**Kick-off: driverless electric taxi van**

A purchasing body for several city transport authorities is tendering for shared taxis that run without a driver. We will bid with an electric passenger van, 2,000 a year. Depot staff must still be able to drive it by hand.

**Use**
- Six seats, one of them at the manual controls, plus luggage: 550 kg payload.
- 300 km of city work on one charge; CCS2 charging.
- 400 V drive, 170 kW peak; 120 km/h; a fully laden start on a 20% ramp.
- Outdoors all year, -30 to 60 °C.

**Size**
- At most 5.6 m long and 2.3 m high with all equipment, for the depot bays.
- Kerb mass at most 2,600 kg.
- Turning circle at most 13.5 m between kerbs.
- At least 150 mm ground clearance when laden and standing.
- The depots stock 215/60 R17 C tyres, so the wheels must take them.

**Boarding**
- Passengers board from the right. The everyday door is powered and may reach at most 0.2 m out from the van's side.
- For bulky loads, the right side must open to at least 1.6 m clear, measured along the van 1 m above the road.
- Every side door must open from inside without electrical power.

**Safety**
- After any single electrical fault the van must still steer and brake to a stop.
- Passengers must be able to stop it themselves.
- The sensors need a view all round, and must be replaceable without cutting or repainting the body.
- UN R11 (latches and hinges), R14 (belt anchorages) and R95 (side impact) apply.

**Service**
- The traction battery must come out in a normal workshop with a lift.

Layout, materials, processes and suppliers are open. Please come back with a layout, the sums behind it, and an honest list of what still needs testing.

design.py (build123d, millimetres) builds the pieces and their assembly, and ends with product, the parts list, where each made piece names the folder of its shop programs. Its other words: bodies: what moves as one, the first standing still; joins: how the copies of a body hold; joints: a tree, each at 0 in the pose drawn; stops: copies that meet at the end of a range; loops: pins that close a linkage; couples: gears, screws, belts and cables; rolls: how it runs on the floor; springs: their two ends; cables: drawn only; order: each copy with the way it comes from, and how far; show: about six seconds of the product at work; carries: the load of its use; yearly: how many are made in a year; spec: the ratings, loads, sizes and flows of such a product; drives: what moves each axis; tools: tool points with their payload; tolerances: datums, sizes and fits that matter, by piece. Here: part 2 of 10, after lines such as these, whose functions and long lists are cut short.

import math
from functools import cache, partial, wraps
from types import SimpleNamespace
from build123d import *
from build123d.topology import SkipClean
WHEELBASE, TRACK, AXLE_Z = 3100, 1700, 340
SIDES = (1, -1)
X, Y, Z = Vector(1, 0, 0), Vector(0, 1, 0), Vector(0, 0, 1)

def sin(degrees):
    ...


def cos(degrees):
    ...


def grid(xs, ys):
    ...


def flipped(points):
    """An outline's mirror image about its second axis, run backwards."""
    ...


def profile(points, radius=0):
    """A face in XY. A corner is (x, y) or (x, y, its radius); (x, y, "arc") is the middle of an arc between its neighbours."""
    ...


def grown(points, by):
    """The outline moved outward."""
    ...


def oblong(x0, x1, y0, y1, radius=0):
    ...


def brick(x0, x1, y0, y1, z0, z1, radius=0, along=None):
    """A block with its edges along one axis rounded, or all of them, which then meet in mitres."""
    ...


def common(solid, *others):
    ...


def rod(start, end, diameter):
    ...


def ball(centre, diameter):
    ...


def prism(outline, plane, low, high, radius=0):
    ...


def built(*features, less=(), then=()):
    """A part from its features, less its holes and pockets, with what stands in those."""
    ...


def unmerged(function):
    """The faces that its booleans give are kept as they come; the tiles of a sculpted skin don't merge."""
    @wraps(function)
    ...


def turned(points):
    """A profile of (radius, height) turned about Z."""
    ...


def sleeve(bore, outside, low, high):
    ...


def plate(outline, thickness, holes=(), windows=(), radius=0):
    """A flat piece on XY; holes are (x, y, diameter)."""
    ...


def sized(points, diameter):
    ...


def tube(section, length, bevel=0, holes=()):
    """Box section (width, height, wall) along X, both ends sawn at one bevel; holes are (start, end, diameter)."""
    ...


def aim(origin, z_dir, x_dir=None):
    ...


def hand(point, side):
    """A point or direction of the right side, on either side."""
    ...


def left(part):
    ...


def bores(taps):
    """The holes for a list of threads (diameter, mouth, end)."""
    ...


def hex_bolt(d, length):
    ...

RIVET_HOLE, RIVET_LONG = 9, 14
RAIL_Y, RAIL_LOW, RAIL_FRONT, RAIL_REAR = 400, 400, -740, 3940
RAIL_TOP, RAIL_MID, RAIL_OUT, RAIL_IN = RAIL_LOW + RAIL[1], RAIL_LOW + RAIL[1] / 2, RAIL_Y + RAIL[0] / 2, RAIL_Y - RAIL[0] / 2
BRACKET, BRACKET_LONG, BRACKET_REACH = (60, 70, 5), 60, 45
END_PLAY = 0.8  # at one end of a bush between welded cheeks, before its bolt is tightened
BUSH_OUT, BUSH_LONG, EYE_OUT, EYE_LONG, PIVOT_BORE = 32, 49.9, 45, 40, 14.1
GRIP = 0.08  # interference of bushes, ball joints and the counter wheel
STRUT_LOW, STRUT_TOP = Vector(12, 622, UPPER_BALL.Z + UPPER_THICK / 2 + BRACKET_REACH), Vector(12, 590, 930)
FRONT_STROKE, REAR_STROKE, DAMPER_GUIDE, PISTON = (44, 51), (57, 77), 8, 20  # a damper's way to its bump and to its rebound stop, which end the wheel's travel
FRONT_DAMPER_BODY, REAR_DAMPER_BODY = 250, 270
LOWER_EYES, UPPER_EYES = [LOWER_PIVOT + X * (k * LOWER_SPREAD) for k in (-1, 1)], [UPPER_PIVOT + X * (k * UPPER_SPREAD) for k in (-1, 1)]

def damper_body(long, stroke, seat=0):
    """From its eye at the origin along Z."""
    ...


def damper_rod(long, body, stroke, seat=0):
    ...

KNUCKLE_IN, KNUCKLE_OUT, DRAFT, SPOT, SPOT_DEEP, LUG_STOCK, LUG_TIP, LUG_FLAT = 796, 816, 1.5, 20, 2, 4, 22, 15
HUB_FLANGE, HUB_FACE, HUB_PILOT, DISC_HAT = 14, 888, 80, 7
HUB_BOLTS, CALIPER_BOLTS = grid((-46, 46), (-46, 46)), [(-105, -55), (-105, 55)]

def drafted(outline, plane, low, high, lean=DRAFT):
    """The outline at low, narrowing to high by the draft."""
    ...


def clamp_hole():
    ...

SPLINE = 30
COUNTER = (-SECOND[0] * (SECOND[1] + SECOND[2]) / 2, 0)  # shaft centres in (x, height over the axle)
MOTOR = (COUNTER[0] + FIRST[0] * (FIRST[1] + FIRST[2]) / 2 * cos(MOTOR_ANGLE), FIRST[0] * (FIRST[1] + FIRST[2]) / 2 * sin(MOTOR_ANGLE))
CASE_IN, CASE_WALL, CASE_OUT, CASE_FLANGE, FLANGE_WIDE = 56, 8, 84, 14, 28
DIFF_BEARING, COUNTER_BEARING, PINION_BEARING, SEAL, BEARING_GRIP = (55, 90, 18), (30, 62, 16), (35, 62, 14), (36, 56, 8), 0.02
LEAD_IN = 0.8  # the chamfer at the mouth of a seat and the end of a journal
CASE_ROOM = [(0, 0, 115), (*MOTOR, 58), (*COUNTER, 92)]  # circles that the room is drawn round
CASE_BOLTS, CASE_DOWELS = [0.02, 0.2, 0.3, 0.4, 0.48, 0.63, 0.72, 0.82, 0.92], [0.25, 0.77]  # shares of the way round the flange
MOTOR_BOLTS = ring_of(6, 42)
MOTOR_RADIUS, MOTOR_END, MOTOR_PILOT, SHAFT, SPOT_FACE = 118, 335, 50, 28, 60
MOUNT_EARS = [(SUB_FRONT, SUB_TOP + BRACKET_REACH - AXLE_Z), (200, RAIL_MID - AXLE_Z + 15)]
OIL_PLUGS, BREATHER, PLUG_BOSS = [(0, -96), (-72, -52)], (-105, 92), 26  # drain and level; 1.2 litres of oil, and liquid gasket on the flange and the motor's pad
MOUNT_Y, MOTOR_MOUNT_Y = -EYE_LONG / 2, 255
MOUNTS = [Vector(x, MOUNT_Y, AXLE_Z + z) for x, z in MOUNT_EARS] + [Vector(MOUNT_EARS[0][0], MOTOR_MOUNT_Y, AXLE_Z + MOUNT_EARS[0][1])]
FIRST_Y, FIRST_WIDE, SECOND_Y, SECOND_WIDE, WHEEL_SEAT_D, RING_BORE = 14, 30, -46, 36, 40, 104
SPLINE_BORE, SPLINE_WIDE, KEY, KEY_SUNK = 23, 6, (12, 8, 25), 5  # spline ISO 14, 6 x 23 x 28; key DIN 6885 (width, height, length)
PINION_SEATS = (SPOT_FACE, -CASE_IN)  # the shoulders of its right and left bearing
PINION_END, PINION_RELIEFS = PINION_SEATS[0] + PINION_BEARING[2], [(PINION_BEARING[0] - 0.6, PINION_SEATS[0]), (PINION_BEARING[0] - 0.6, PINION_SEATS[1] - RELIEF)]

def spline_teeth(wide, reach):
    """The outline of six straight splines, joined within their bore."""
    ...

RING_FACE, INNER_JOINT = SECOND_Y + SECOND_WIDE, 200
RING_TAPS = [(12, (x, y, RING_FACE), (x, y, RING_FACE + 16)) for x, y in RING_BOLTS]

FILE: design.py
@cache
def make_differential_case():
    journal, end, body = DIFF_BEARING[0] / 2 + 0.01, CASE_IN + 17, RING_BORE / 2
    shell = turned([(18.05, -end), (journal, -end), (journal, -CASE_IN), (33, -CASE_IN), (33, 6 - CASE_IN), (body, SECOND_Y), (body, RING_FACE), (80, RING_FACE), (80, RING_FACE + 16), (body, RING_FACE + 16),
                    (body, 40, 10), (33, CASE_IN - 6), (33, CASE_IN), (journal, CASE_IN), (journal, end), (18.05, end), (18.05, 32.1), (36, 32.1), (36, -32.1), (18.05, -32.1)])
    return built(shell, rod((-40, 0, 0), (40, 0, 0), 16), less=bores(RING_TAPS))


@cache
def make_differential_output():
    return turned([(0, 12), (20, 12), (34, 24), (34, 32), (18, 32), (18, INNER_JOINT - 80), (14, INNER_JOINT - 80), (14, INNER_JOINT - 45), (0, INNER_JOINT - 45)])


@cache
def make_output_seal():
    return sleeve(SEAL[0], SEAL[1], -SEAL[2], 0)


def round_circles(circles, by):
    """The outline that a band takes round circles (x, y, radius), listed anticlockwise, moved outward."""
    normals = [math.degrees(math.atan2(b[1] - a[1], b[0] - a[0]) - math.acos((a[2] - b[2]) / math.dist(a[:2], b[:2]))) for a, b in zip(circles, circles[1:] + circles[:1])]
    points = []
    for k, (x, y, r) in enumerate(circles):
        span = (normals[k] - normals[k - 1]) % 360
        points += [(x + (r + by) * cos(normals[k - 1] + f * span), y + (r + by) * sin(normals[k - 1] + f * span), *arc) for f, *arc in ((0,), (0.5, "arc"), (1,))]
    return points


def case_points(points, side):
    """A case half is drawn from its joint face outward along Z, so the right one sees the layout mirrored."""
    return [(x, -side * z, *c) for x, z, *c in points]


def on_flange(shares):
    path = Wire.make_polygon([p for e in profile(round_circles(CASE_ROOM, FLANGE_WIDE - 8)).outer_wire().order_edges() for p in e.positions([k / 24 for k in range(24)])])
    start = min(range(200), key=lambda k: (path @ (k / 200) - X * 200).length) / 200
    way = math.copysign(1, (path % start).Y)
    return [(round(p.X), round(p.Y)) for p in (path @ ((start + way * share) % 1) for share in shares)]


FLANGE_BOLTS, FLANGE_DOWELS, FLANGE_CLAMPS = on_flange(CASE_BOLTS), on_flange(CASE_DOWELS), on_flange([0.16, 0.44, 0.68, 0.87])


def case_blank(side, stock=0):
    """A half of the gear case as cast: flange, tub and bearing bosses, and the motor's pad (right) or the mount ears (left); and its room."""
    slope = math.tan(math.radians(DRAFT))
    tub = lambda by, low, high: drafted(case_points(round_circles(CASE_ROOM, by - low * slope), side), Plane.XY, low, high)
    boss = lambda centre, d, low, high: Pos(*case_points([centre], side)[0], low) * Solid.make_cone(d / 2 - low * slope, d / 2 - high * slope, high - low)
    features = [tub(FLANGE_WIDE + 2, -stock, CASE_FLANGE), tub(CASE_WALL, 1, CASE_IN + CASE_WALL + 2)]
    features += [boss((0, 0), DIFF_BEARING[1] + 24, CASE_IN + 4, CASE_OUT + stock), boss(COUNTER, COUNTER_BEARING[1] + 24, CASE_IN + 4, CASE_OUT + stock)]
    features.append(boss(MOTOR, 122 if side > 0 else PINION_BEARING[1] + 24, CASE_IN + 4, CASE_OUT + stock))
    if side < 0:
        features += [boss(ear, EYE_OUT + 3, -stock, EYE_LONG) for ear in MOUNT_EARS] + [boss(p, PLUG_BOSS + 4, CASE_IN + 4, CASE_OUT + stock) for p in (*OIL_PLUGS, BREATHER)]
        for (x, z), roots in zip(MOUNT_EARS, (((-232, -52), (-256, 14)), ((118, 48), (78, 104)))):
            features.append(drafted([(x, z - 16, 3), (*roots[0], 3), (*roots[1], 3), (x, z + 16, 3)], Plane.XY, -stock, CASE_FLANGE + 2))
    return features, tub(0, -stock - 1, CASE_IN + 2)


def case_holes(side):
    """Machined holes as (x, y, diameter, from, to)."""
    at = lambda points, d, low, high: [(x, y, d, low, high) for x, y in case_points(points, side)]
    holes = at([(0, 0)], DIFF_BEARING[1] - BEARING_GRIP, CASE_IN, CASE_IN + DIFF_BEARING[2] + 0.2) + at([(0, 0)], SEAL[1], CASE_IN, CASE_OUT) + at([COUNTER], COUNTER_BEARING[1] - BEARING_GRIP, CASE_IN, CASE_IN + COUNTER_BEARING[2] + 0.2)
    holes += at([COUNTER], 50, CASE_IN, CASE_IN + COUNTER_BEARING[2] + 2) + at(FLANGE_BOLTS, 8 if side > 0 else 9, 0, CASE_FLANGE + 2) + at(FLANGE_DOWELS, 8, 0, CASE_FLANGE + 2)
    holes += at([(0, 0)], SEAL[1] + 2, CASE_OUT - 2.5, CASE_OUT) + at([MOTOR] * (side > 0), MOTOR_PILOT + 2, CASE_OUT - 2.5, CASE_OUT)
    seat = abs(PINION_SEATS[side < 0])
    holes += at([MOTOR], PINION_BEARING[1] - BEARING_GRIP, seat, seat + PINION_BEARING[2] + 0.2) + at([MOTOR] * (side < 0), 50, CASE_IN, CASE_IN + COUNTER_BEARING[2])
    if side > 0:
        return holes + at([MOTOR], 104, CASE_IN, SPOT_FACE) + at([MOTOR], MOTOR_PILOT + 0.03, CASE_IN, CASE_OUT) + at([(MOTOR[0] + x, MOTOR[1] + z) for x, z in MOTOR_BOLTS], 11, CASE_IN, CASE_OUT)
    return holes + at(MOUNT_EARS, BUSH_OUT - GRIP, 0, EYE_LONG) + at([*OIL_PLUGS, BREATHER], 14, CASE_IN, CASE_OUT)


def case_mouths(side):
    """Where bearings and bushes are pressed in, as (x, y, diameter, height)."""
    seats = [((0, 0), DIFF_BEARING[1], CASE_IN), (COUNTER, COUNTER_BEARING[1], CASE_IN), (MOTOR, PINION_BEARING[1], abs(PINION_SEATS[side < 0])), *[(ear, BUSH_OUT, 0) for ear in MOUNT_EARS] * (side < 0)]
    return [(*case_points([centre], side)[0], d, z) for centre, d, z in seats]


def case_half(side):
    features, room = case_blank(side)
    chamfers = [Pos(x, y, z) * Solid.make_cone(d / 2 + LEAD_IN, d / 2 - 1, LEAD_IN + 1) for x, y, d, z in case_mouths(side)]
    return built(*features, less=[room, *(rod((x, y, low), (x, y, high), d) for x, y, d, low, high in case_holes(side)), *chamfers, *(Pos(p) * clamp_hole() for p in case_points(FLANGE_CLAMPS, side))])


@cache
def make_gear_case():
    return case_half(1)


@cache
def make_gear_case_cover():
    return case_half(-1)


PLUG_THREAD = [(14, (0, 0, 0), (0, 0, -16))]


@cache
def make_oil_plug():
    return built(hex_bolt(14, 16), sleeve(0, PLUG_BOSS - 2, 0, 2))


@cache
def make_breather():
    return built(make_oil_plug(), sleeve(0, 18, 8, 22), less=[rod((0, 0, -16), (0, 0, 14), 4), rod((0, 10, 13), (0, 0, 13), 3)])

STATOR = (146, 216, 128, 288)  # bore, outside, from, to
INVERTER_FEET = grid((-70, 70), (120, 300))
MOTOR_TAPS = [(10, (x, y, CASE_OUT), (x, y, CASE_OUT + 19)) for x, y in MOTOR_BOLTS] + [(8, (x, -MOTOR_RADIUS - 6, z), (x, -MOTOR_RADIUS + 12, z)) for x, z in INVERTER_FEET]


@cache
def make_motor_housing():
    bore, r, face = STATOR[1] / 2, MOTOR_RADIUS, CASE_OUT
    shell = turned([(15, face - 8), (MOTOR_PILOT / 2, face - 8), (MOTOR_PILOT / 2, face), (62, face), (r - 7, face + 11), (r, face + 19), (r, MOTOR_END - 15), (r - 9, MOTOR_END - 5), (45, MOTOR_END), (45, MOTOR_END + 11), (42, MOTOR_END + 14), (0, MOTOR_END + 14), (0, MOTOR_END + 10),
                    (17.55, MOTOR_END + 10), (17.55, MOTOR_END - 22), (bore, MOTOR_END - 22), (bore, face + 22), (17.55, face + 22), (17.55, face), (15, face)])
    ear = (MOUNT_EARS[0][0] - MOTOR[0], MOTOR[1] - MOUNT_EARS[0][1])
    arm = prism([(ear[0], ear[1] - 18), (-108, 32), (-40, 106), (ear[0], ear[1] + 18)], Plane.XY, MOTOR_MOUNT_Y - 10, MOTOR_MOUNT_Y + 10)
    eye = [rod((*ear, MOTOR_MOUNT_Y - EYE_LONG / 2), (*ear, MOTOR_MOUNT_Y + EYE_LONG / 2), d) for d in (EYE_OUT + 3, BUSH_OUT - GRIP)]
    pads = [brick(x - 12, x + 12, -r - 6, -92, z - 14, z + 14) for x, z in INVERTER_FEET]
    return built(shell, arm, eye[0], *pads, less=[eye[1], rod((0, 0, face + 22), (0, 0, MOTOR_END - 22), STATOR[1]), *bores(MOTOR_TAPS)])


@cache
def make_motor_stator():
    bore, outside, low, high = STATOR
    return built(sleeve(bore, outside, low, high), sleeve(bore + 8, outside - 22, low - 20, high + 20))


@cache
def make_motor_rotor():
    bore, _, low, high = STATOR
    tip, shoulder, core = PINION_END - 44, PINION_END + 1, SPLINE_BORE / 2 - 0.25
    shaft = turned([(0, tip), (core, tip), (core, shoulder), (SHAFT / 2, shoulder), (SHAFT / 2, CASE_OUT + 0.1), (17.5, CASE_OUT + 0.1), (17.5, CASE_OUT + 22.1), (24, CASE_OUT + 22.1), (24, low), (bore / 2 - 0.8, low), (bore / 2 - 0.8, high),
                    (24, high), (24, MOTOR_END - 22.1), (17.5, MOTOR_END - 22.1), (17.5, MOTOR_END + 8), (0, MOTOR_END + 8)])
    return built(shaft, prism(spline_teeth(SPLINE_WIDE - 0.1, SHAFT / 2 - 0.4), Plane.XY, tip, shoulder))


@cache
def make_inverter():
    base = -MOTOR_RADIUS - 6
    plugs = [rod((x, base - 45, 95), (x, base - 45, 62), 30) for x in (-22, 22)]
    return built(brick(-88, 88, base, base - 8, 100, 320, 12, Axis.Y), brick(-58, 58, base - 2, base - 85, 92, 335, 8), *plugs, less=[rod((x, base, z), (x, base - 8, z), 9) for x, z in INVERTER_FEET])

OUTER_JOINT, CAGE_OUT, CAGE_IN = 745, 66, 52


def joint_bell(stub):
    """The bell of a constant-velocity joint: its centre at the origin, its mouth toward -Z."""
    return built(turned([(0, -8), (39, -8), (39, 26, 10), (26, 44), *stub]), less=[ball((0, 0, 0), CAGE_OUT + 0.1)])


@cache
def make_inner_joint_bell():
    return joint_bell([(18, 50), (18, 80), (14, 80), (14, 45), (0, 45)])


OUTER_THREAD = [(20, (0, 0, HUB_FACE - OUTER_JOINT - 8), (0, 0, HUB_FACE - OUTER_JOINT + 30))]


@cache
def make_outer_joint_bell():
    shoulder, end = KNUCKLE_OUT - 18 - OUTER_JOINT, HUB_FACE - OUTER_JOINT - 8
    return joint_bell([(26, shoulder), (SPLINE / 2, shoulder), (SPLINE / 2, end), (10, end), (10, end + 38), (0, end + 38)])


@cache
def make_joint_cage():
    return built(ball((0, 0, 0), CAGE_OUT) & brick(-40, 40, -40, 40, -7, 7), less=[ball((0, 0, 0), CAGE_IN + 0.1)])


def boot():
    return turned([(0, 42), *((31 - 1.6 * k - 5 * (k % 2), 42 + 7 * k) for k in range(9)), (0, 98)])


@cache
def make_half_shaft():
    return built(ball((0, 0, 0), CAGE_IN), rod((0, 0, 0), (0, 0, 290), 26), boot())


@cache
def make_half_shaft_sleeve():
    long = OUTER_JOINT - INNER_JOINT
    return built(ball((0, 0, 0), CAGE_IN), rod((0, 0, 0), (0, 0, 210), 26), rod((0, 0, 205), (0, 0, long - 200), 36), boot(), less=[rod((0, 0, long - 320), (0, 0, long - 200), 26.1)])


# ---------------------------------------------------------------- rear beam on leaf springs

BEAM, BEAM_Z = (70, 70, 5), 245
BEAM_TOP, SEAT_THICK, CLAMP_THICK, LEAF_THICK, LEAF_WIDE = BEAM_Z + BEAM[1] / 2, 15, 12, 24, 48
LEAF_Y, LEAF_EYE, SHACKLE_TOP, SHACKLE_LONG = 600, 2520, 3700, 80
HELPER_THICK, HELPER_END, HELPER_HALF = 20, 14, 510  # the second-stage leaf: in its middle, at its ends with the gap over them, and half its length
HANGER_Z, LEAF_LOW = RAIL_LOW - BRACKET_REACH, BEAM_TOP + SEAT_THICK
LEAF_TOP = LEAF_LOW + HELPER_THICK + LEAF_THICK
CLAMP_BOLTS, CENTRE_BOLT, CENTRE_NUT = grid((-52, 52), (-36, 36)), 15, 19  # the head of the leaves' centre bolt locates the axle
REAR_DAMPER_LOW, REAR_DAMPER_TOP = Vector(WHEELBASE + BEAM[0] / 2 + BRACKET_REACH, 515, BEAM_Z), Vector(3470, 515, RAIL_TOP - BRACKET_REACH)
REAR_DAMPER_LONG, REAR_DAMPER_WAY = (REAR_DAMPER_TOP - REAR_DAMPER_LOW).length, (REAR_DAMPER_TOP - REAR_DAMPER_LOW).normalized()


@cache
def make_rear_beam():
    return tube(BEAM, 2 * KNUCKLE_IN)


@cache
def make_rear_hub_plate():
    low = BEAM_Z - AXLE_Z - 45
    outline = [(-45, low, 15), (45, low, 15), (70, -60, 30), (70, 76, 20), (-124, 76, 16), (-124, -76, 16), (-62, -84, 20)]
    return plate(outline, KNUCKLE_OUT - KNUCKLE_IN, [(0, 0, HUB_PILOT + 0.5), *sized(HUB_BOLTS + CALIPER_BOLTS, 14)])


@cache
def make_spring_seat():
    return plate(oblong(-70, 70, -54, 54, 10), SEAT_THICK, [*sized(CLAMP_BOLTS, 12), (0, 0, CENTRE_BOLT + 0.5)])


@cache
def make_spring_clamp():
    return plate(oblong(-70, 70, -54, 54, 10), CLAMP_THICK, [*sized(CLAMP_BOLTS, 13.5), (0, 0, CENTRE_NUT + 2)])


@cache
def make_leaf_spring():
    """Two tapered leaves of 12 carry the empty van; from 10 of bump they lie on a second-stage leaf, which carries the payload. The three are drawn as one."""
    eyes, low, high, flat = [(LEAF_EYE, HANGER_Z), (SHACKLE_TOP, HANGER_Z - SHACKLE_LONG)], LEAF_LOW, LEAF_TOP, 260
    (x0, z0), (x1, z1) = eyes
    under = lambda x, z: low + HELPER_THICK + (z - 20 - low - HELPER_THICK) * (HELPER_HALF - flat) / (abs(x - WHEELBASE) - flat)
    front, rear = ([(WHEELBASE + way * HELPER_HALF, under(*eye) - drop) for drop in (0, HELPER_END)] for way, eye in zip((-1, 1), eyes))
    outline = [(x0, z0 - 20), *front, (WHEELBASE - flat, low, 2500), (WHEELBASE + flat, low, 2000), *rear[::-1], (x1, z1 - 20), (x1, z1 - 8), (WHEELBASE + 240, high, 1600), (WHEELBASE - flat, high, 2500), (x0, z0 - 8)]
    rolls = [rod((x, -w / 2, z), (x, w / 2 - END_PLAY, z), d) for (x, z), long in zip(eyes, (BUSH_LONG, BRACKET[0] - 0.1)) for w, d in ((LEAF_WIDE - 2, 42), (long, 24))]
    bolt = [rod((WHEELBASE, 0, low - 10), (WHEELBASE, 0, low + 1), CENTRE_BOLT), rod((WHEELBASE, 0, high - 1), (WHEELBASE, 0, high + 10), CENTRE_NUT)]
    return built(prism(outline, Plane.XZ, -LEAF_WIDE / 2, LEAF_WIDE / 2), *rolls, *bolt, less=[rod((x, -40, z), (x, 40, z), PIVOT_BORE) for x, z in eyes])


@cache
def make_shackle_plate():
    return plate(oblong(-20, 20, -SHACKLE_LONG - 20, 20, 19), 6, [(0, 0, 14.5), (0, -SHACKLE_LONG, 14.5)])


SHACKLE_HANGER = 25


@cache
def make_shackle_hanger():
    """Under the outrigger; cradles the eye in which the shackle's upper bush sits."""
    r = EYE_OUT / 2
    return plate([(-24, BRACKET_REACH), (-24, r * sin(30) + 3), (-r * cos(30), r * sin(30)), (0, r, "arc"), (r * cos(30), r * sin(30)), (24, r * sin(30) + 3), (24, BRACKET_REACH)], SHACKLE_HANGER)


@cache
def make_rear_damper_body():
    return damper_body(REAR_DAMPER_BODY, REAR_STROKE)


@cache
def make_rear_damper_rod():
    return damper_rod(REAR_DAMPER_LONG, REAR_DAMPER_BODY, REAR_STROKE)

OUTRIGGER, MOUNT_TUBE = (60, 120, 3), (50, 60, 3)
SILL, SILL_Y = (60, 120, 3), 800
SILL_IN, SILL_OUT = SILL_Y - SILL[0] / 2, SILL_Y + SILL[0] / 2


@cache
def make_outrigger():
    return tube(OUTRIGGER, SILL_IN - RAIL_OUT)


@cache
def make_mount_tube():
    return tube(MOUNT_TUBE, 2 * RAIL_IN)
OUTRIGGER_FRONT = 480


def pivots(points, axis, out):
    """Pivots as (point, the way of the bolt's head, the way out of the bracket), right then left."""
    return [(hand(p, s), hand(axis, s), hand(out, s)) for s in SIDES for p in points]


def outward(eyes):
    return [(hand(p, s), X * k, Y * s) for s in SIDES for p, k in zip(eyes, (-1, 1))]


LOWER_PIVOTS, UPPER_PIVOTS, STRUT_PIVOTS = outward(LOWER_EYES), outward(UPPER_EYES), pivots([STRUT_LOW], -X, Z)
MOUNT_PIVOTS = [(MOUNTS[0], -Y, Z), (MOUNTS[2], -Y, Z), (MOUNTS[1], -Y, -X)]
LEAF_PIVOTS, SHACKLE_PIVOTS = pivots([(LEAF_EYE, LEAF_Y, HANGER_Z)], Y, -Z), pivots([(SHACKLE_TOP, LEAF_Y, HANGER_Z)], Y, -Z)
DAMPER_PIVOTS, BEAM_PIVOTS = pivots([REAR_DAMPER_TOP], Y, -Z), pivots([REAR_DAMPER_LOW], Y, X)


def bolted(joints, way, half=BRACKET[0] / 2):
    """Places of the pivots' bolts (way 1) or nuts (way -1)."""
    return [aim(p + head * (way * half), head * way) for p, head, _ in joints]


# ---------------------------------------------------------------- floor cross-members

BEARER, SHORT_BEARER, BEARERS = (50, 40, 2), (50, 40, 3), [470, 870, 1460, 1920, 2520, 3700, 3900]
FLOOR_LOW, FLOOR_THICK = RAIL_TOP + BEARER[1], 1.2
FLOOR = FLOOR_LOW + FLOOR_THICK
RUNNER, RUNNER_BOLTS, SEAT_FEET, BENCH_FEET, DRIVER_Y, ROW_Y = 15, (-30, 560), (-190, 190), (-RAIL_Y, RAIL_Y), -400, 440  # an aisle of 380 in the second row
REAR_HOUSE_Y, SHORT_BEARERS = 700, [REAR_DAMPER_TOP.X + x - RUNNER_BOLTS[1] for x in RUNNER_BOLTS]
SEAT_AT = [Pos(x - RUNNER_BOLTS[0], y, FLOOR_LOW + RUNNER) for x, y in ((BEARERS[1], DRIVER_Y), (BEARERS[3], -ROW_Y), (BEARERS[3], ROW_Y))]
BENCH_AT = Pos(SHORT_BEARERS[0] - RUNNER_BOLTS[0], 0, FLOOR_LOW + RUNNER)
RUNNER_AT = [at * Pos(0, y) for at, ys in (*((at, SEAT_FEET) for at in SEAT_AT), (BENCH_AT, BENCH_FEET)) for y in ys]
RUNNER_PLAN = oblong(RUNNER_BOLTS[0] - 35, RUNNER_BOLTS[1] + 35, -20, 20, 5)


def runner_slots(first, last, by=0.1):
    """The runners lie on the cross-members, in slots of the floor, so that the belts' pull passes by the sheet."""
    return [shifted(grown(RUNNER_PLAN, by), at.position.X, at.position.Y) for at in RUNNER_AT[first - 1:last]]


@cache
def make_floor_bearer():
    return tube(BEARER, 2 * SILL_OUT)


@cache
def make_short_bearer():
    return tube(SHORT_BEARER, 2 * REAR_HOUSE_Y)


# ---------------------------------------------------------------- the skin

SKIN, BOND, GAP = 0.8, 0.04, 4  # sheet; what lies between faces that are welded or bonded; shut lines

# Behind the front doors the body has one section, of tangent arcs (radius, lean at its end); it turns round an upright axis into the tail.
SIDE_FOOT, SIDE_LEAN, SIDE_ARCS = (950, 250), -8, [(3600, 0), (2600, 9.5), (9400, 13.5), (135, 90)]
B_SEAM, TAIL_X, TAIL_Y = 1440, 3745, 650


def side_point(lean, depth=0):
    (y, z), start = SIDE_FOOT, SIDE_LEAN
    for radius, end in SIDE_ARCS:
        stop = min(lean, end)
        y, z, start = y + radius * (cos(stop) - cos(start)), z + radius * (sin(stop) - sin(start)), stop
    return y - depth * cos(lean), z - depth * sin(lean)


def side_lean(z, depth=0):
    """The lean of the side where it is this high."""
    low, high = SIDE_LEAN, 90
    for _ in range(50):
        middle = (low + high) / 2
        low, high = (middle, high) if side_point(middle, depth)[1] < z else (low, middle)
    return low


def side_line(depth, first=SIDE_LEAN, last=90):
    leans = [first, *(end for _, end in SIDE_ARCS if first < end < last), last]
    return [side_point(first, depth), *(p for a, b in zip(leans, leans[1:]) for p in ((*side_point((a + b) / 2, depth), "arc"), side_point(b, depth)))]


def shifted(points, dx, dy=0):
    return [(x + dx, y + dy, *more) for x, y, *more in points]


def side_section(outer, inner, sink=0, inboard=0):
    """From the foot to the roof, between two depths under the skin (all the way in, if inner is None); the inner face lies further in by sink."""
    outside, inside = side_line(outer), shifted(side_line(inner or 0), -sink)
    back = [(inboard, outside[0][1])] if inner is None else [(inboard, inside[-1][1]), *inside[::-1]]
    return [*outside, (inboard, outside[-1][1]), *back]


def side_slab(outer, inner=None, sink=0):
    return prism(side_section(outer, inner, sink), Plane.YZ, B_SEAM - 100, TAIL_X + 100)


def corner_slab(outer, inner=None, turn=90):
    """The tail's corner about the origin, half to each side of +Y."""
    return Solid.revolve(Plane.YZ.rotated((0, 0, -turn / 2)) * profile(shifted(side_section(outer, inner, 0, TAIL_Y), -TAIL_Y)), turn, Axis.Z)


CORNER_AT = [Pos(TAIL_X, s * TAIL_Y) * Rot(0, 0, -90 + 45 * s) for s in SIDES]


def rear_slab(outer, inner=None, start=B_SEAM):
    """Sides, corners, tail and roof in one."""
    if inner is not None:
        return rear_slab(outer) - rear_slab(inner)
    half = side_line(outer)
    sides = prism(half + flipped(half), Plane.YZ, start, TAIL_X)
    tail = prism(shifted(side_section(outer, None, 0, TAIL_Y), TAIL_X - TAIL_Y), Plane.XZ, -TAIL_Y, TAIL_Y)
    return sides.fuse(tail, *(at * corner_slab(outer) for at in CORNER_AT))


ROOF = side_point(90)[1]

# The cab is lofted through waterlines: height at the nose, rise to the rear, x of the nose, sweep and corner in plan, half widths at the front, the door and the rear.
WATERLINES = [
    (150, 0, -868, 135, 150, 908, 934, 932),
    (260, 0, -872, 135, 150, 918, 953, 953),
    (400, 0, -874, 135, 150, 926, 970, 970),
    (600, 0, -876, 135, 150, 932, 984, 984),
    (760, 0, -876, 135, 150, 934, 986, 986),
    (835, 10, -858, 130, 155, 932, 984, 984),
    (900, 60, -800, 120, 170, 924, 977, 977),
    (980, 130, -706, 108, 190, 908, 960, 961),
    (1040, 190, -626, 98, 205, 884, 938, 941),
    (1062, 205, -590, 85, 210, 858, 920, 934),
    (1080, 205, -566, 75, 215, 836, 900, 931),
    (1140, 200, -562, 75, 220, 832, 892, 921),
    (1200, 195, -548, 75, 225, 826, 884, 911),
    (1240, 190, -508, 90, 225, 820, 877, 904),
    (1275, 185, -430, 135, 200, 815, 871, 899),
    (1305, 170, -345, 190, 140, 812, 866, 896),
    (1400, 130, -215, 185, 120, 803, 853, 885),
    (1600, 60, 48, 165, 110, 782, 824, 858),
    (1800, 5, 326, 135, 105, 756, 790, 826),
    (1862, 0, 420, 125, 105, 744, 772, 809),
    (1900, 0, 485, 118, 105, 716, 742, 775),
    (ROOF, 0, 570, 105, 105, 670, 706, 722),
    (ROOF, 0, 700, 80, 105, 630, 662, 668),
    (ROOF, 0, 840, 50, 105, 590, 614, 618)]
CAB_END, CAB_COLUMNS, CAB_ROWS = B_SEAM + 20, 9, len(WATERLINES) - 2
# Two creases run from the headlamp to the mirror, with a hollow band between them: how far each stands out, column by column.
SHOULDER, BROW = [0, 0, 0, 0, 0, 16, 16, 16, 0, 0], [0, 0, 0, 0, 0, 14, 28, 0, 0, 0]


def spline(points, t):
    """A cubic B-spline that ends on its first and last point."""
    k = min(max(int(t), 0), len(points) - 2)
    f, b, c = t - k, points[k], points[k + 1]
    a = points[k - 1] if k else [2 * p - q for p, q in zip(b, c)]
    d = points[k + 2] if k < len(points) - 2 else [2 * q - p for p, q in zip(b, c)]
    w = ((1 - f) ** 3, 3 * f ** 3 - 6 * f * f + 4, -3 * f ** 3 + 3 * f * f + 3 * f + 1, f ** 3)
    return [(w[0] * p + w[1] * q + w[2] * r + w[3] * s) / 6 for p, q, r, s in zip(a, b, c, d)]


@cache
def waterline(v):
    z, rise, nose, sweep, corner, front, door, side = spline(WATERLINES, v)
    turn = nose + sweep
    start = turn + corner
    span = CAB_END - start
    plan = [(nose + 0.1 * sweep, -0.3 * front), (nose - 0.05 * sweep, 0), (nose + 0.1 * sweep, 0.3 * front), (nose + 0.42 * sweep, 0.6 * front), (nose + 0.8 * sweep, front - corner), (turn + 0.1 * corner, front - 0.15 * corner),
            (start, front + 0.15 * (door - front)), (start + 0.15 * span, front + 0.65 * (door - front)), (start + 0.4 * span, door), (start + 0.7 * span, (door + 5 * side) / 6), (CAB_END, side)]
    return [(x, y, z + rise * max((x - turn) / (CAB_END - turn), 0)) for x, y in plan]


@cache
def cab_frame(u, v):
    """Point and outward normal: u runs from the middle of the nose to the rear (negative on the left), v up through the waterlines."""
    def point(u, v):
        x, y, z = spline(waterline(v), abs(u) + 1)
        return Vector(x, math.copysign(y, u), z)
    return point(u, v), (point(u, v + 0.001) - point(u, v - 0.001)).cross(point(u + 0.001, v) - point(u - 0.001, v)).normalized()


def creases(u, v):
    """The shoulder's edge lies on waterline 9, the brow's on 12."""
    shoulder = max(v - 7, 0) ** 2 / 4 if v < 9 else max(10 - v, 0)
    brow = max(v - 10, 0) ** 2 / 4 if v < 12 else max(1 - (v - 12) ** 2 / 9, 0)
    return math.copysign(spline(list(zip(SHOULDER)), abs(u))[0] * shoulder + spline(list(zip(BROW)), abs(u))[0] * brow, u)


def cab_point(u, v, depth=0, sink=0):
    point, normal = cab_frame(u, v)
    return point - normal * depth + Y * (creases(u, v) - sink)


def poles(a, b, c, d):
    """Of the cubic through four evenly spaced points."""
    return [a, (b * 18 - a * 5 - c * 9 + d * 2) / 6, (c * 18 - d * 5 - b * 9 + a * 2) / 6, d]


def cab_edge(start, end, depth, sink=0):
    return poles(*(cab_point(start[0] + (end[0] - start[0]) * k / 3, start[1] + (end[1] - start[1]) * k / 3, depth, sink) for k in range(4)))


def cab_tiles(patch, depth, sink=0):
    u0, u1, v0, v1 = patch
    return [Face.make_bezier_surface([poles(*column) for column in zip(*(cab_edge((u, v + k / 3), (u + 1, v + k / 3), depth, sink) for k in range(4)))]) for u in range(u0, u1) for v in range(v0, v1)]


def cab_rim(patch):
    """The four sides of a patch (bottom, rear or right, top, front or left), each as its steps."""
    u0, u1, v0, v1 = patch
    return [[((u, v0), (u + 1, v0)) for u in range(u0, u1)], [((u1, v), (u1, v + 1)) for v in range(v0, v1)], [((u + 1, v1), (u, v1)) for u in range(u1 - 1, u0 - 1, -1)], [((u0, v + 1), (u0, v)) for v in range(v1 - 1, v0 - 1, -1)]]


def cab_lid(steps, depth):
    edges = [Edge.make_bezier(*cab_edge(*step, depth)) for step in steps]
    return Face(Wire([*edges, Edge.make_line(edges[-1] @ 1, edges[0] @ 0)]))


def cab_slab(patch, outer, inner, sink=0):
    """A patch (first and last u, first and last v) between two depths; one that runs all round the top takes the flat roof with it."""
    sides, faces = cab_rim(patch), cab_tiles(patch, outer) + cab_tiles(patch, inner, sink)
    if patch[:2] == (-CAB_COLUMNS, CAB_COLUMNS) and patch[3] == CAB_ROWS:
        top = sides.pop(2)
        faces += [cab_lid(top, outer), cab_lid(top, inner), Face.make_bezier_surface([[cab_point(u, CAB_ROWS, d) for u in patch[:2]] for d in (outer, inner)])]
    return Solid(Shell(faces + [Face.make_bezier_surface([cab_edge(*step, outer), cab_edge(*step, inner, sink)]) for side in sides for step in side]))


@cache
def cab_solid(depth, first_row=0, last_row=CAB_ROWS):
    """All that lies deeper than this, between two waterlines."""
    patch = (-CAB_COLUMNS, CAB_COLUMNS, first_row, last_row)
    bottom, rear, top, _ = cab_rim(patch)
    roof = [cab_lid(top, depth)] if last_row == CAB_ROWS else []
    edges = [cab_edge(*step, depth) for step in bottom + rear + ([] if roof else top) if min(step[0][0], step[1][0]) >= 0]
    return Solid(Shell(cab_tiles(patch, depth) + roof + [Face.make_bezier_surface([e, [hand(p, -1) for p in e]]) for e in edges]))


@cache
def cab_find(depth, **known):
    """The point and normal at this depth that has two given coordinates (x=, y=, z=)."""
    miss = lambda u, v: [getattr(cab_point(u, v, depth), name.upper()) - value for name, value in known.items()]
    u, v = min(grid([k / 2 for k in range(1, 2 * CAB_COLUMNS)], [k / 2 for k in range(1, 2 * CAB_ROWS)]), key=lambda p: math.hypot(*miss(*p)))
    for _ in range(8):
        (e, f), (a, c), (b, d) = miss(u, v), miss(u + 0.001, v), miss(u, v + 0.001)
        a, b, c, d = a - e, b - e, c - f, d - f
        u, v = u - 0.001 * (e * d - f * b) / (a * d - b * c), v - 0.001 * (a * f - c * e) / (a * d - b * c)
    near = lambda du, dv: cab_point(u + du, v + dv) - cab_point(u - du, v - dv)
    return cab_point(u, v, depth), near(0, 0.001).cross(near(0.001, 0)).normalized()


def on_side(x, z, depth=0, sink=0, side=1):
    """A place on the side, or under it: Z out of the skin."""
    if x < B_SEAM:
        point, normal = cab_find(0, x=x, z=z)
    else:
        lean = side_lean(z)
        point, normal = Vector(x, *side_point(lean)), Vector(0, cos(lean), sin(lean))
    return aim(hand(point - normal * depth - Y * sink, side), hand(normal, side), hand(normal.cross(Z), side))


def on_nose(y, z, depth=0):
    point, normal = cab_find(0, y=y, z=z)
    return aim(point - normal * depth, normal, normal.cross(Z))


def cab_line(depth, samples):
    """Points of the cab at this depth, each given by two of its coordinates."""
    return [cab_find(depth, **known)[0] for known in samples]


def arcs(points):
    """An odd number of points, joined by arcs."""
    return [(*p, "arc") if k % 2 else tuple(p) for k, p in enumerate(points)]


def side_view(outline, inboard=300):
    """What an outline in (x, z) covers on the right side."""
    return prism(outline, Plane.XZ, -1200, -inboard)


def whole_width(outline):
    return side_view(outline, -1200)


def front_view(outline):
    return prism(outline, Plane.YZ, -1000, 1000)


def mirrored(half):
    return half + [p for p in flipped(half) if p[0]]


def between(axis, low, high):
    return brick(*(v for k in "xyz" for v in ((low, high) if k == axis else (-5000, 5000))))


# ---------------------------------------------------------------- panels cut from the skin

def panel(skin, trims, top=0, gauge=SKIN, dents=(), windows=(), holes=(), side=1):
    """A pressing or moulding: the skin from top, one gauge thick, trimmed. Dents and windows are seen from the side; holes are (place, diameter)."""
    return SimpleNamespace(skin=skin, trims=trims, top=top, gauge=gauge, dents=dents, windows=windows, holes=holes, side=side)


def dent(outline, sink, y, draft=30, reach=35, island=None):
    """A floor that lies sink further inboard than the skin, within walls that lean by the draft and have the outline at y."""
    def walls(by):
        over = reach * math.tan(math.radians(draft))
        cone = drafted(grown(outline, by / cos(draft) + over), Plane.XZ, -y - reach, reach + sink - y, draft)
        return cone - drafted(grown(island, over - by / cos(draft)), Plane.XZ, reach + sink + 1 - y, -y - reach - 1, draft) if island else cone
    return walls, sink


def hollows(form, by=0, start=-5):
    """The rooms of a panel's dents, widened."""
    return [form.skin(form.top + start, form.top + by, sink) & walls(by) for walls, sink in form.dents]


def pin(at, diameter, low, high):
    return at * Solid.make_cylinder(diameter / 2, high - low, Plane.XY.offset(low))


def shaped(form, *features):
    with BuildPart() as part:
        add(form.skin(form.top, form.top + form.gauge), clean=False)
        for floor in hollows(form, form.gauge, form.gauge / 2):
            add(floor, clean=False)
        for room in hollows(form):
            add(room, mode=Mode.SUBTRACT, clean=False)
        for trim in form.trims:
            add(trim, mode=Mode.INTERSECT, clean=False)
        if features:
            add(list(features), clean=False)
        if form.windows or form.holes:
            add([*map(side_view, form.windows), *(pin(at, d, -6, 6) for at, d in form.holes)], mode=Mode.SUBTRACT, clean=False)
    return part.part if form.side > 0 else left(part.part)


def layer(skin, outer, inner, *trims):
    """A conforming feature between two depths."""
    return common(skin(outer, inner), *trims)


def cab(*patch):
    return partial(cab_slab, patch)


def sculpted(base, solid, room):
    """A skin with features worked into it; solid gives all that lies deeper than a depth, and room bounds the part of it that is used."""
    return unmerged(lambda outer, inner=None, sink=0: base(outer, inner, sink) if sink else solid(outer) if inner is None else (solid(outer) & room) - solid(inner))


def handed(part, side):
    return part if side > 0 else left(part)


def fixings(places, d=6, deep=12, side=1):
    """Tapped holes of a fitting that stands at these places."""
    return [(d, tuple(hand((at * Pos(0, 0, -1)).position, side)), tuple(hand((at * Pos(0, 0, deep)).position, side))) for at in places]


def from_behind(places, through=SKIN + BOND):
    """The places of the screws that hold it from the other side of the sheet."""
    return [at * Pos(0, 0, -through) * Rot(180, 0, 0) for at in places]


# ---------------------------------------------------------------- shut lines and glass, in (x, z)

SKIRT, EAVE, SCREEN_LOW, SCREEN_HIGH, LAMP_LOW, LAMP_HIGH, AHEAD = 285, 1902, 1350, 1850, 1080, 1198, -950
DOOR_EDGE = [(333, 712), (343, 1387), (468, 1402), (824, EAVE)]
LAMP_LINE = [(AHEAD, LAMP_LOW), (-440, LAMP_LOW), (-300, 1116), (-140, 1245)]
BROW_LINE = [(-140, 1245), (-330, 1215), (-470, LAMP_HIGH), (AHEAD, LAMP_HIGH)]
CREASE_END = (341, 1275)
BONNET_LINE = [(AHEAD, 790), (-790, 802, 60), (-722, 872), (-625, 968, 400), (-468, LAMP_LOW)]

ARCH_SEAM = (-330, 608)  # the seam between wing and bumper runs from the bonnet toward this point
SLIDER_EDGE = [(2585, SKIRT), (2675, 750), (2720, 1170), (2770, EAVE)]
REAR_SEAM = (3380, 502)  # likewise the rear bumper's, from the tail
TAIL_LOW, QUARTER_SEAM, ROOF_SEAM, TONGUE = 567, 2740, 2730, 668
SCREEN = [(0, 1322), (765, 1335, 35), (748, 1600, 2000), (692, 1878, 45), (0, 1884)]  # half, in (y, z)
SCREEN_OPENING = [(735, SCREEN_LOW - 10), (718, 1600), (TONGUE, SCREEN_HIGH), (TONGUE, 2000)]
TRIANGLE_PANE = [(84, 1374, 16), (438, 1410, 120), (722, 1802, 24), (640, 1802, 60)]
TRIANGLE_OPENING = [(138, 1398, 8), (427, 1428, 100), (684, 1783, 9), (646, 1783, 30)]
DOOR_PANE = [(575, 1295, 20), (1165, 1325, 200), (1285, 1440, 120), (1300, 1805, 50), (835, 1800, 40), (575, 1410, 60)]
SLIDER_PANE = [(1610, 1450, 120), (2060, 1205, 500), (2505, 1205, 40), (2545, 1805, 40), (1630, 1810, 50)]
MIDDLE_PANE = [*SLIDER_PANE[:2], (2718, 1205, 6), (2736, 1808, 6), SLIDER_PANE[4]]
QUARTER_PANE = [(2732, 1203, 6), (3738, 1203, 50), (3738, 1805, 70), (2772, 1808, 6)]
QUARTER_OPENING = [(2890, 1330, 40), (3480, 1330, 60), (3510, 1745, 60), (2900, 1750, 40)]
PANE, PANE_LAP = 4, 18
HANDLE_Z, HANDLE_SINK = 1110, 20
MID_RAIL_Z, MID_SLOT_END = 1170, 3690


def handle_dish(x0, x1, wider=0):
    return dent(grown(oblong(x0, x1, HANDLE_Z - 56, HANDLE_Z + 56, 44), wider), HANDLE_SINK, 958, 25, 20)


def low_recess(x0, x1, x2):
    """The shallow field in a door, from x0 at the front to x1 above and x2 below."""
    return dent([(x0 + 25, 383, 70), (x2, 385, 70), (x1, 708, 70), (x0, 695, 70)], 7, 972)


# ---------------------------------------------------------------- wheel arches: a flare, a flat band and a lip that is rolled inward

# Guide points of each arch's edge, from the front to the rear: x, z, and how far the band stands out of the side.
FRONT_ARCH = [(-484, 275, 7), (-474, 400, 9), (-444, 540, 12), (-392, 665, 14), (-285, 740, 15), (-140, 786, 15), (20, 800, 15), (190, 776, 13), (310, 722, 7), (390, 660, 3)]
REAR_ARCH = [(2668, 265, 8), (2680, 440, 11), (2724, 600, 14), (2808, 712, 15), (2935, 774, 15), (3085, 794, 15), (3235, 764, 15), (3352, 672, 15), (3420, 530, 14), (3448, 395, 11), (3458, 265, 8)]
FLARE, ARCH_BAND, ARCH_ROLL, ARCH_LIP, ARCH_EDGE = 74, 28, 6, 14, -9  # widths from the edge; the lip ends this far inside the side, in a narrow flange


def arch_point(arch, s, out=0):
    """This far along an arch, and this far out from its edge."""
    (x, z, _), (x0, z0, _), (x1, z1, _) = (spline(arch, s + ds) for ds in (0, -0.01, 0.01))
    return tuple(Vector(x, z) + Vector(z0 - z1, x1 - x0).normalized() * out)[:2]


def arch_opening(arch, out=ARCH_EDGE):
    edge = [arch_point(arch, k / 2, out) for k in range(2 * len(arch) - 1)]
    return side_view([*arcs(edge), (edge[-1][0], 200), (edge[0][0], 200)])


def flare(arch, depth):
    """The small radii of its bends are left to the die."""
    sections = []
    for s in (k / 2 for k in range(2 * len(arch) - 1)):
        (x, z), far, rise = arch_point(arch, s), arch_point(arch, s, FLARE), spline(arch, s)[2]
        y0, y1, out = on_side(x, z).position.Y, on_side(*far).position.Y, Vector(far[0] - x, 0, far[1] - z)
        outline = [(FLARE, -2.5), (ARCH_BAND, rise), (ARCH_ROLL + 1.5, rise), (1.5, rise - ARCH_ROLL + 1), (-3, -ARCH_LIP), (-30, -ARCH_LIP), (-30, -60), (FLARE, -60)]
        section = grown([(t, y0 + (y1 - y0) * t / FLARE + up) for t, up in outline], -depth)
        sections.append((Plane((x, 0, z), out, out.cross(Y)) * profile(section)).outer_wire())
    return Solid.make_loft(sections)


def flared(solid, arch, depth):
    """The side under a depth, with the arch pressed into it."""
    return solid - (arch_opening(arch, ARCH_BAND / 2) - Pos(0, -2 * ARCH_LIP - depth, 0) * solid) + flare(arch, depth)


@cache
@unmerged
def front_flank(depth, grooved=False):
    side = cab_solid(depth, 0, 15) & brick(-800, 460, 560, 1200, 190, 1302)
    return flared(side - wing_groove(depth) if grooved else side, FRONT_ARCH, depth)


@cache
@unmerged
def rear_flank(depth):
    return flared(rear_slab(depth, start=B_SEAM - 100), REAR_ARCH, depth)


FLANK = sculpted(side_slab, rear_flank, brick(B_SEAM - 20, 4200, 300, 1200, SKIRT - 5, 2000))

# The liners' inner faces at their outer edge, in (x, z)
FRONT_LINER = [(-485, 230), (-474, 420, 600), (-420, 652, 250), (-210, 780, 500), (20, 803, 700), (250, 772, 300), (396, 650, 150), (409, 400, 900), (410, 230)]
REAR_LINER = [(2660, 150), (2672, 470, 600), (2770, 716, 330), (2990, 786, 420), (3275, 786, 345), (3480, 600, 315), (3484, 150)]
LINER, LINER_DRAFT, LINER_FROM, LINER_SINK, REAR_LINER_SINK, LINER_LOW = 3.5, 1, 970, ARCH_LIP + 5, ARCH_LIP + 16, 300
FRONT_LINER_SCREWS, REAR_LINER_SCREWS = [(x, RAIL_MID) for x in (-400, -250, 320)], [(2815, 660), (3100, 762), (3375, 640)]


# ---------------------------------------------------------------- frame of the body

PILLAR, PILLAR_Y, HINGE_PILLAR_Y, WAIST, SHEET = (60, 60, 2), 800, 775, 1281.5, 1.5
CANT, CANT_Y, CANT_FRONT, BOW, BOW_HALF, BOWS = (60, 40, 3), 670, 680, (40, 30, 1.5), 660, [1100, B_SEAM, 2080, ROOF_SEAM, 3250, 3725]
CONSOLE_SCREWS = (-45, 45)  # every bow is drilled for a console
CANT_TOP = ROOF - SKIN - BOND - BOW[1]
CANT_LOW = CANT_TOP - CANT[1]
FIREWALL_X, B_PILLAR_X, C_PILLAR_X, D_PILLAR_X = 440, 1475, 2830, 3700
HOUSE = [(2630, 400), (2630, 620), (2790, 800), (3340, 800), (3500, 640), (3500, 400)]
HOUSE_WIDE, HOUSE_BEND, HOUSE_TOP = 235, 3, 800 + SHEET
SILL_FRONT, SILL_REAR, REAR_SILL_END, FLOOR_CORNER = 450, HOUSE[0][0] - SHEET, 3930, 325
ROCKER, ROCKER_Y, WEB = (120, 40, 2), 885, 2
ROCKER_TOP = SKIRT - 2
ACCESS = 22  # a bolt in a tube bears on the far wall, and is reached through the near one
STRIKERS, STRIKER_Z, DRIVE_LEAD, GROMMET_HOLE = (1330, 2470), 540, (2150, 720), 20
STRIKER_ARM, STRIKER_FACE, POST_X, POST_FACE = 25, 912, (3880, 3990), 4014  # the arms that carry the strikers up to the doors


@cache
def make_sill():
    return tube(SILL, SILL_REAR - SILL_FRONT)


@cache
def make_rear_sill():
    return tube(SILL, REAR_SILL_END - HOUSE[-1][0] - SHEET)

LOW_RAIL_FROM, RAIL_SLANT, SLIDER_TRAVEL = Vector(1530, 853, ROCKER_TOP), 5, 900  # the sliding door's front pivot and its way
SLIDE_WAY = Vector(cos(RAIL_SLANT), sin(RAIL_SLANT), 0)
LOW_RAIL_BOLTS = [LOW_RAIL_FROM + SLIDE_WAY * along for along in (60, 450, 840)]


def rocker(bolts=()):
    at = lambda p, z: (p.X - SILL_FRONT, p.Y - ROCKER_Y, z)
    return tube(ROCKER, SILL_REAR - SILL_FRONT, holes=[(at(p, 0), at(p, s * ROCKER[1] / 2), d) for p in bolts for s, d in ((1, 9), (-1, ACCESS))])


@cache
def make_right_rocker():
    return rocker(LOW_RAIL_BOLTS)


@cache
def make_left_rocker():
    return rocker()


@cache
def make_sill_web():
    return plate(oblong(SILL_FRONT, SILL_REAR, ROCKER_TOP, FLOOR_LOW), WEB, [(DRIVE_LEAD[0], STRIKER_Z, GROMMET_HOLE)])

STRIKER_PLATE = 15


@cache
def make_striker_plate():
    """Stands on the sill and backs a striker's arm."""
    return plate(oblong(-80, 24, RAIL_TOP - STRIKER_Z, FLOOR_LOW - STRIKER_Z), STRIKER_PLATE)


def striker_seat(x, y, way):
    """The tapped hole in the edge of an arm."""
    mouth = Vector(x, y, STRIKER_ARM / 2)
    return rod(mouth, mouth + way * 26, 14)


@cache
def make_striker_arm():
    reach = STRIKER_FACE - SILL_OUT - WEB
    return built(plate([(-78, 0), (22, 0), (22, reach, 5), (-22, reach, 5), (-78, 10)], STRIKER_ARM), less=[striker_seat(0, reach, -Y)])


@cache
def make_step_end():
    return plate([(SILL_OUT + WEB, ROCKER_TOP), (946, ROCKER_TOP), (963, HOUSE[0][1]), (SILL_OUT + WEB, HOUSE[0][1])], WEB)

FLOOR_HALF, FLOOR_SEAM = SILL_OUT + WEB, BEARERS[2]
COMPUTER_AT, BOARD_BOX_AT = Vector(3790, -300, FLOOR), Vector(3800, 150, FLOOR)
COMPUTER_FEET, BOARD_BOX_FEET = grid((-40, 60), (-170, 170)), [(0, -85), (0, 85)]
FLOOR_GROMMETS, FLOOR_HOLE, FIREWALL_HOLE = [(3600, -60), (3600, 60)], 32, 50


@cache
def make_front_floor():
    return plate(oblong(FIREWALL_X, FLOOR_SEAM, -FLOOR_HALF, FLOOR_HALF), FLOOR_THICK, windows=runner_slots(1, 2))


@cache
def make_middle_floor():
    return plate(oblong(FLOOR_SEAM, SILL_REAR, -FLOOR_HALF, FLOOR_HALF), FLOOR_THICK, [(*DRIVE_LEAD, GROMMET_HOLE)], runner_slots(1, 6))


@cache
def make_rear_floor():
    """Seam sealer closes the gap between its edge and the skin."""
    house_end, edge = HOUSE[-1][0] + SHEET, TAIL_Y + FLOOR_CORNER
    half = [(SILL_REAR, REAR_HOUSE_Y), (house_end, REAR_HOUSE_Y), (house_end, edge), (TAIL_X + FLOOR_CORNER, edge, FLOOR_CORNER)]
    posts = [grown(oblong(*POST_X, s * TAIL_Y / 2 - STRIKER_ARM / 2, s * TAIL_Y / 2 + STRIKER_ARM / 2), 0.1) for s in SIDES]
    screws = shifted(COMPUTER_FEET, *tuple(COMPUTER_AT)[:2]) + shifted(BOARD_BOX_FEET, *tuple(BOARD_BOX_AT)[:2])
    return plate(half + [(x, -y, *r) for x, y, *r in half[::-1]], FLOOR_THICK, sized(screws, 7) + sized(FLOOR_GROMMETS, FLOOR_HOLE), runner_slots(7, 8) + posts)


def band(line, thickness, bend):
    """The section of a sheet that is bent round the outside of an open line."""
    outside = grown([(line[0][0], line[0][1] - 50), *line, (line[-1][0], line[-1][1] - 50)], thickness)[1:-1]
    rounded = lambda points, r: [points[0], *((*p, r) for p in points[1:-1]), points[-1]]
    return rounded(line, bend), rounded(outside, bend + thickness)


@cache
def make_wheel_house():
    inside, outside = band(HOUSE, SHEET, HOUSE_BEND)
    return built(prism(inside + outside[::-1], Plane.XY, 0, HOUSE_WIDE))


@cache
def make_wheel_house_wall():
    outside = band(HOUSE, SHEET, HOUSE_BEND)[1]
    return plate([(outside[0][0], FLOOR), *outside[1:-1], (outside[-1][0], FLOOR)], SHEET, sized(REAR_LINER_SCREWS, RIVET_HOLE))


ARCH_RIB = 6


@cache
def make_arch_rib():
    """Two under each C pillar, in line with its walls and the sill's; they lead its load round the tyre."""
    (x, low), knee, crown = HOUSE[:3]
    end = C_PILLAR_X + PILLAR[0] / 2 + 15
    return plate([(x, low), (*knee, HOUSE_BEND), (*crown, HOUSE_BEND), (end, crown[1]), (end, crown[1] - 36, 5), (x + 114, 682, 300), (x + 50, 530, 450), (x + 32, low, 5)], ARCH_RIB)


PANEL_FOOT_Z = 330


@cache
def make_panel_foot():
    """Ties the foot of the left side to the sill's web."""
    depth = SKIN + BOND
    return plate(oblong(B_SEAM + 40, SILL_REAR - 30, SILL_OUT + WEB, side_point(side_lean(PANEL_FOOT_Z, depth), depth)[0]), SHEET)


def pillar_holes(heights):
    return [((z, 0, 0), (z, 0, s * PILLAR[1] / 2), d) for z in heights for s, d in ((1, 9), (-1, ACCESS))]


def pillar(foot):
    """Upright to the waist, drilled across for the sliding door's middle rail."""
    return tube(PILLAR, WAIST - foot, holes=pillar_holes([MID_RAIL_Z - foot]))


@cache
def make_pillar():
    return pillar(FLOOR)


@cache
def make_short_pillar():
    return pillar(HOUSE_TOP)


HINGE_AXIS, HINGE_HEIGHTS, HINGE_BOLTS = (430, 915), (620, 1050), (-20, 20)
HINGE_PILLAR, HINGE_PILLAR_X = (*PILLAR[:2], 4), FIREWALL_X + PILLAR[0] / 2
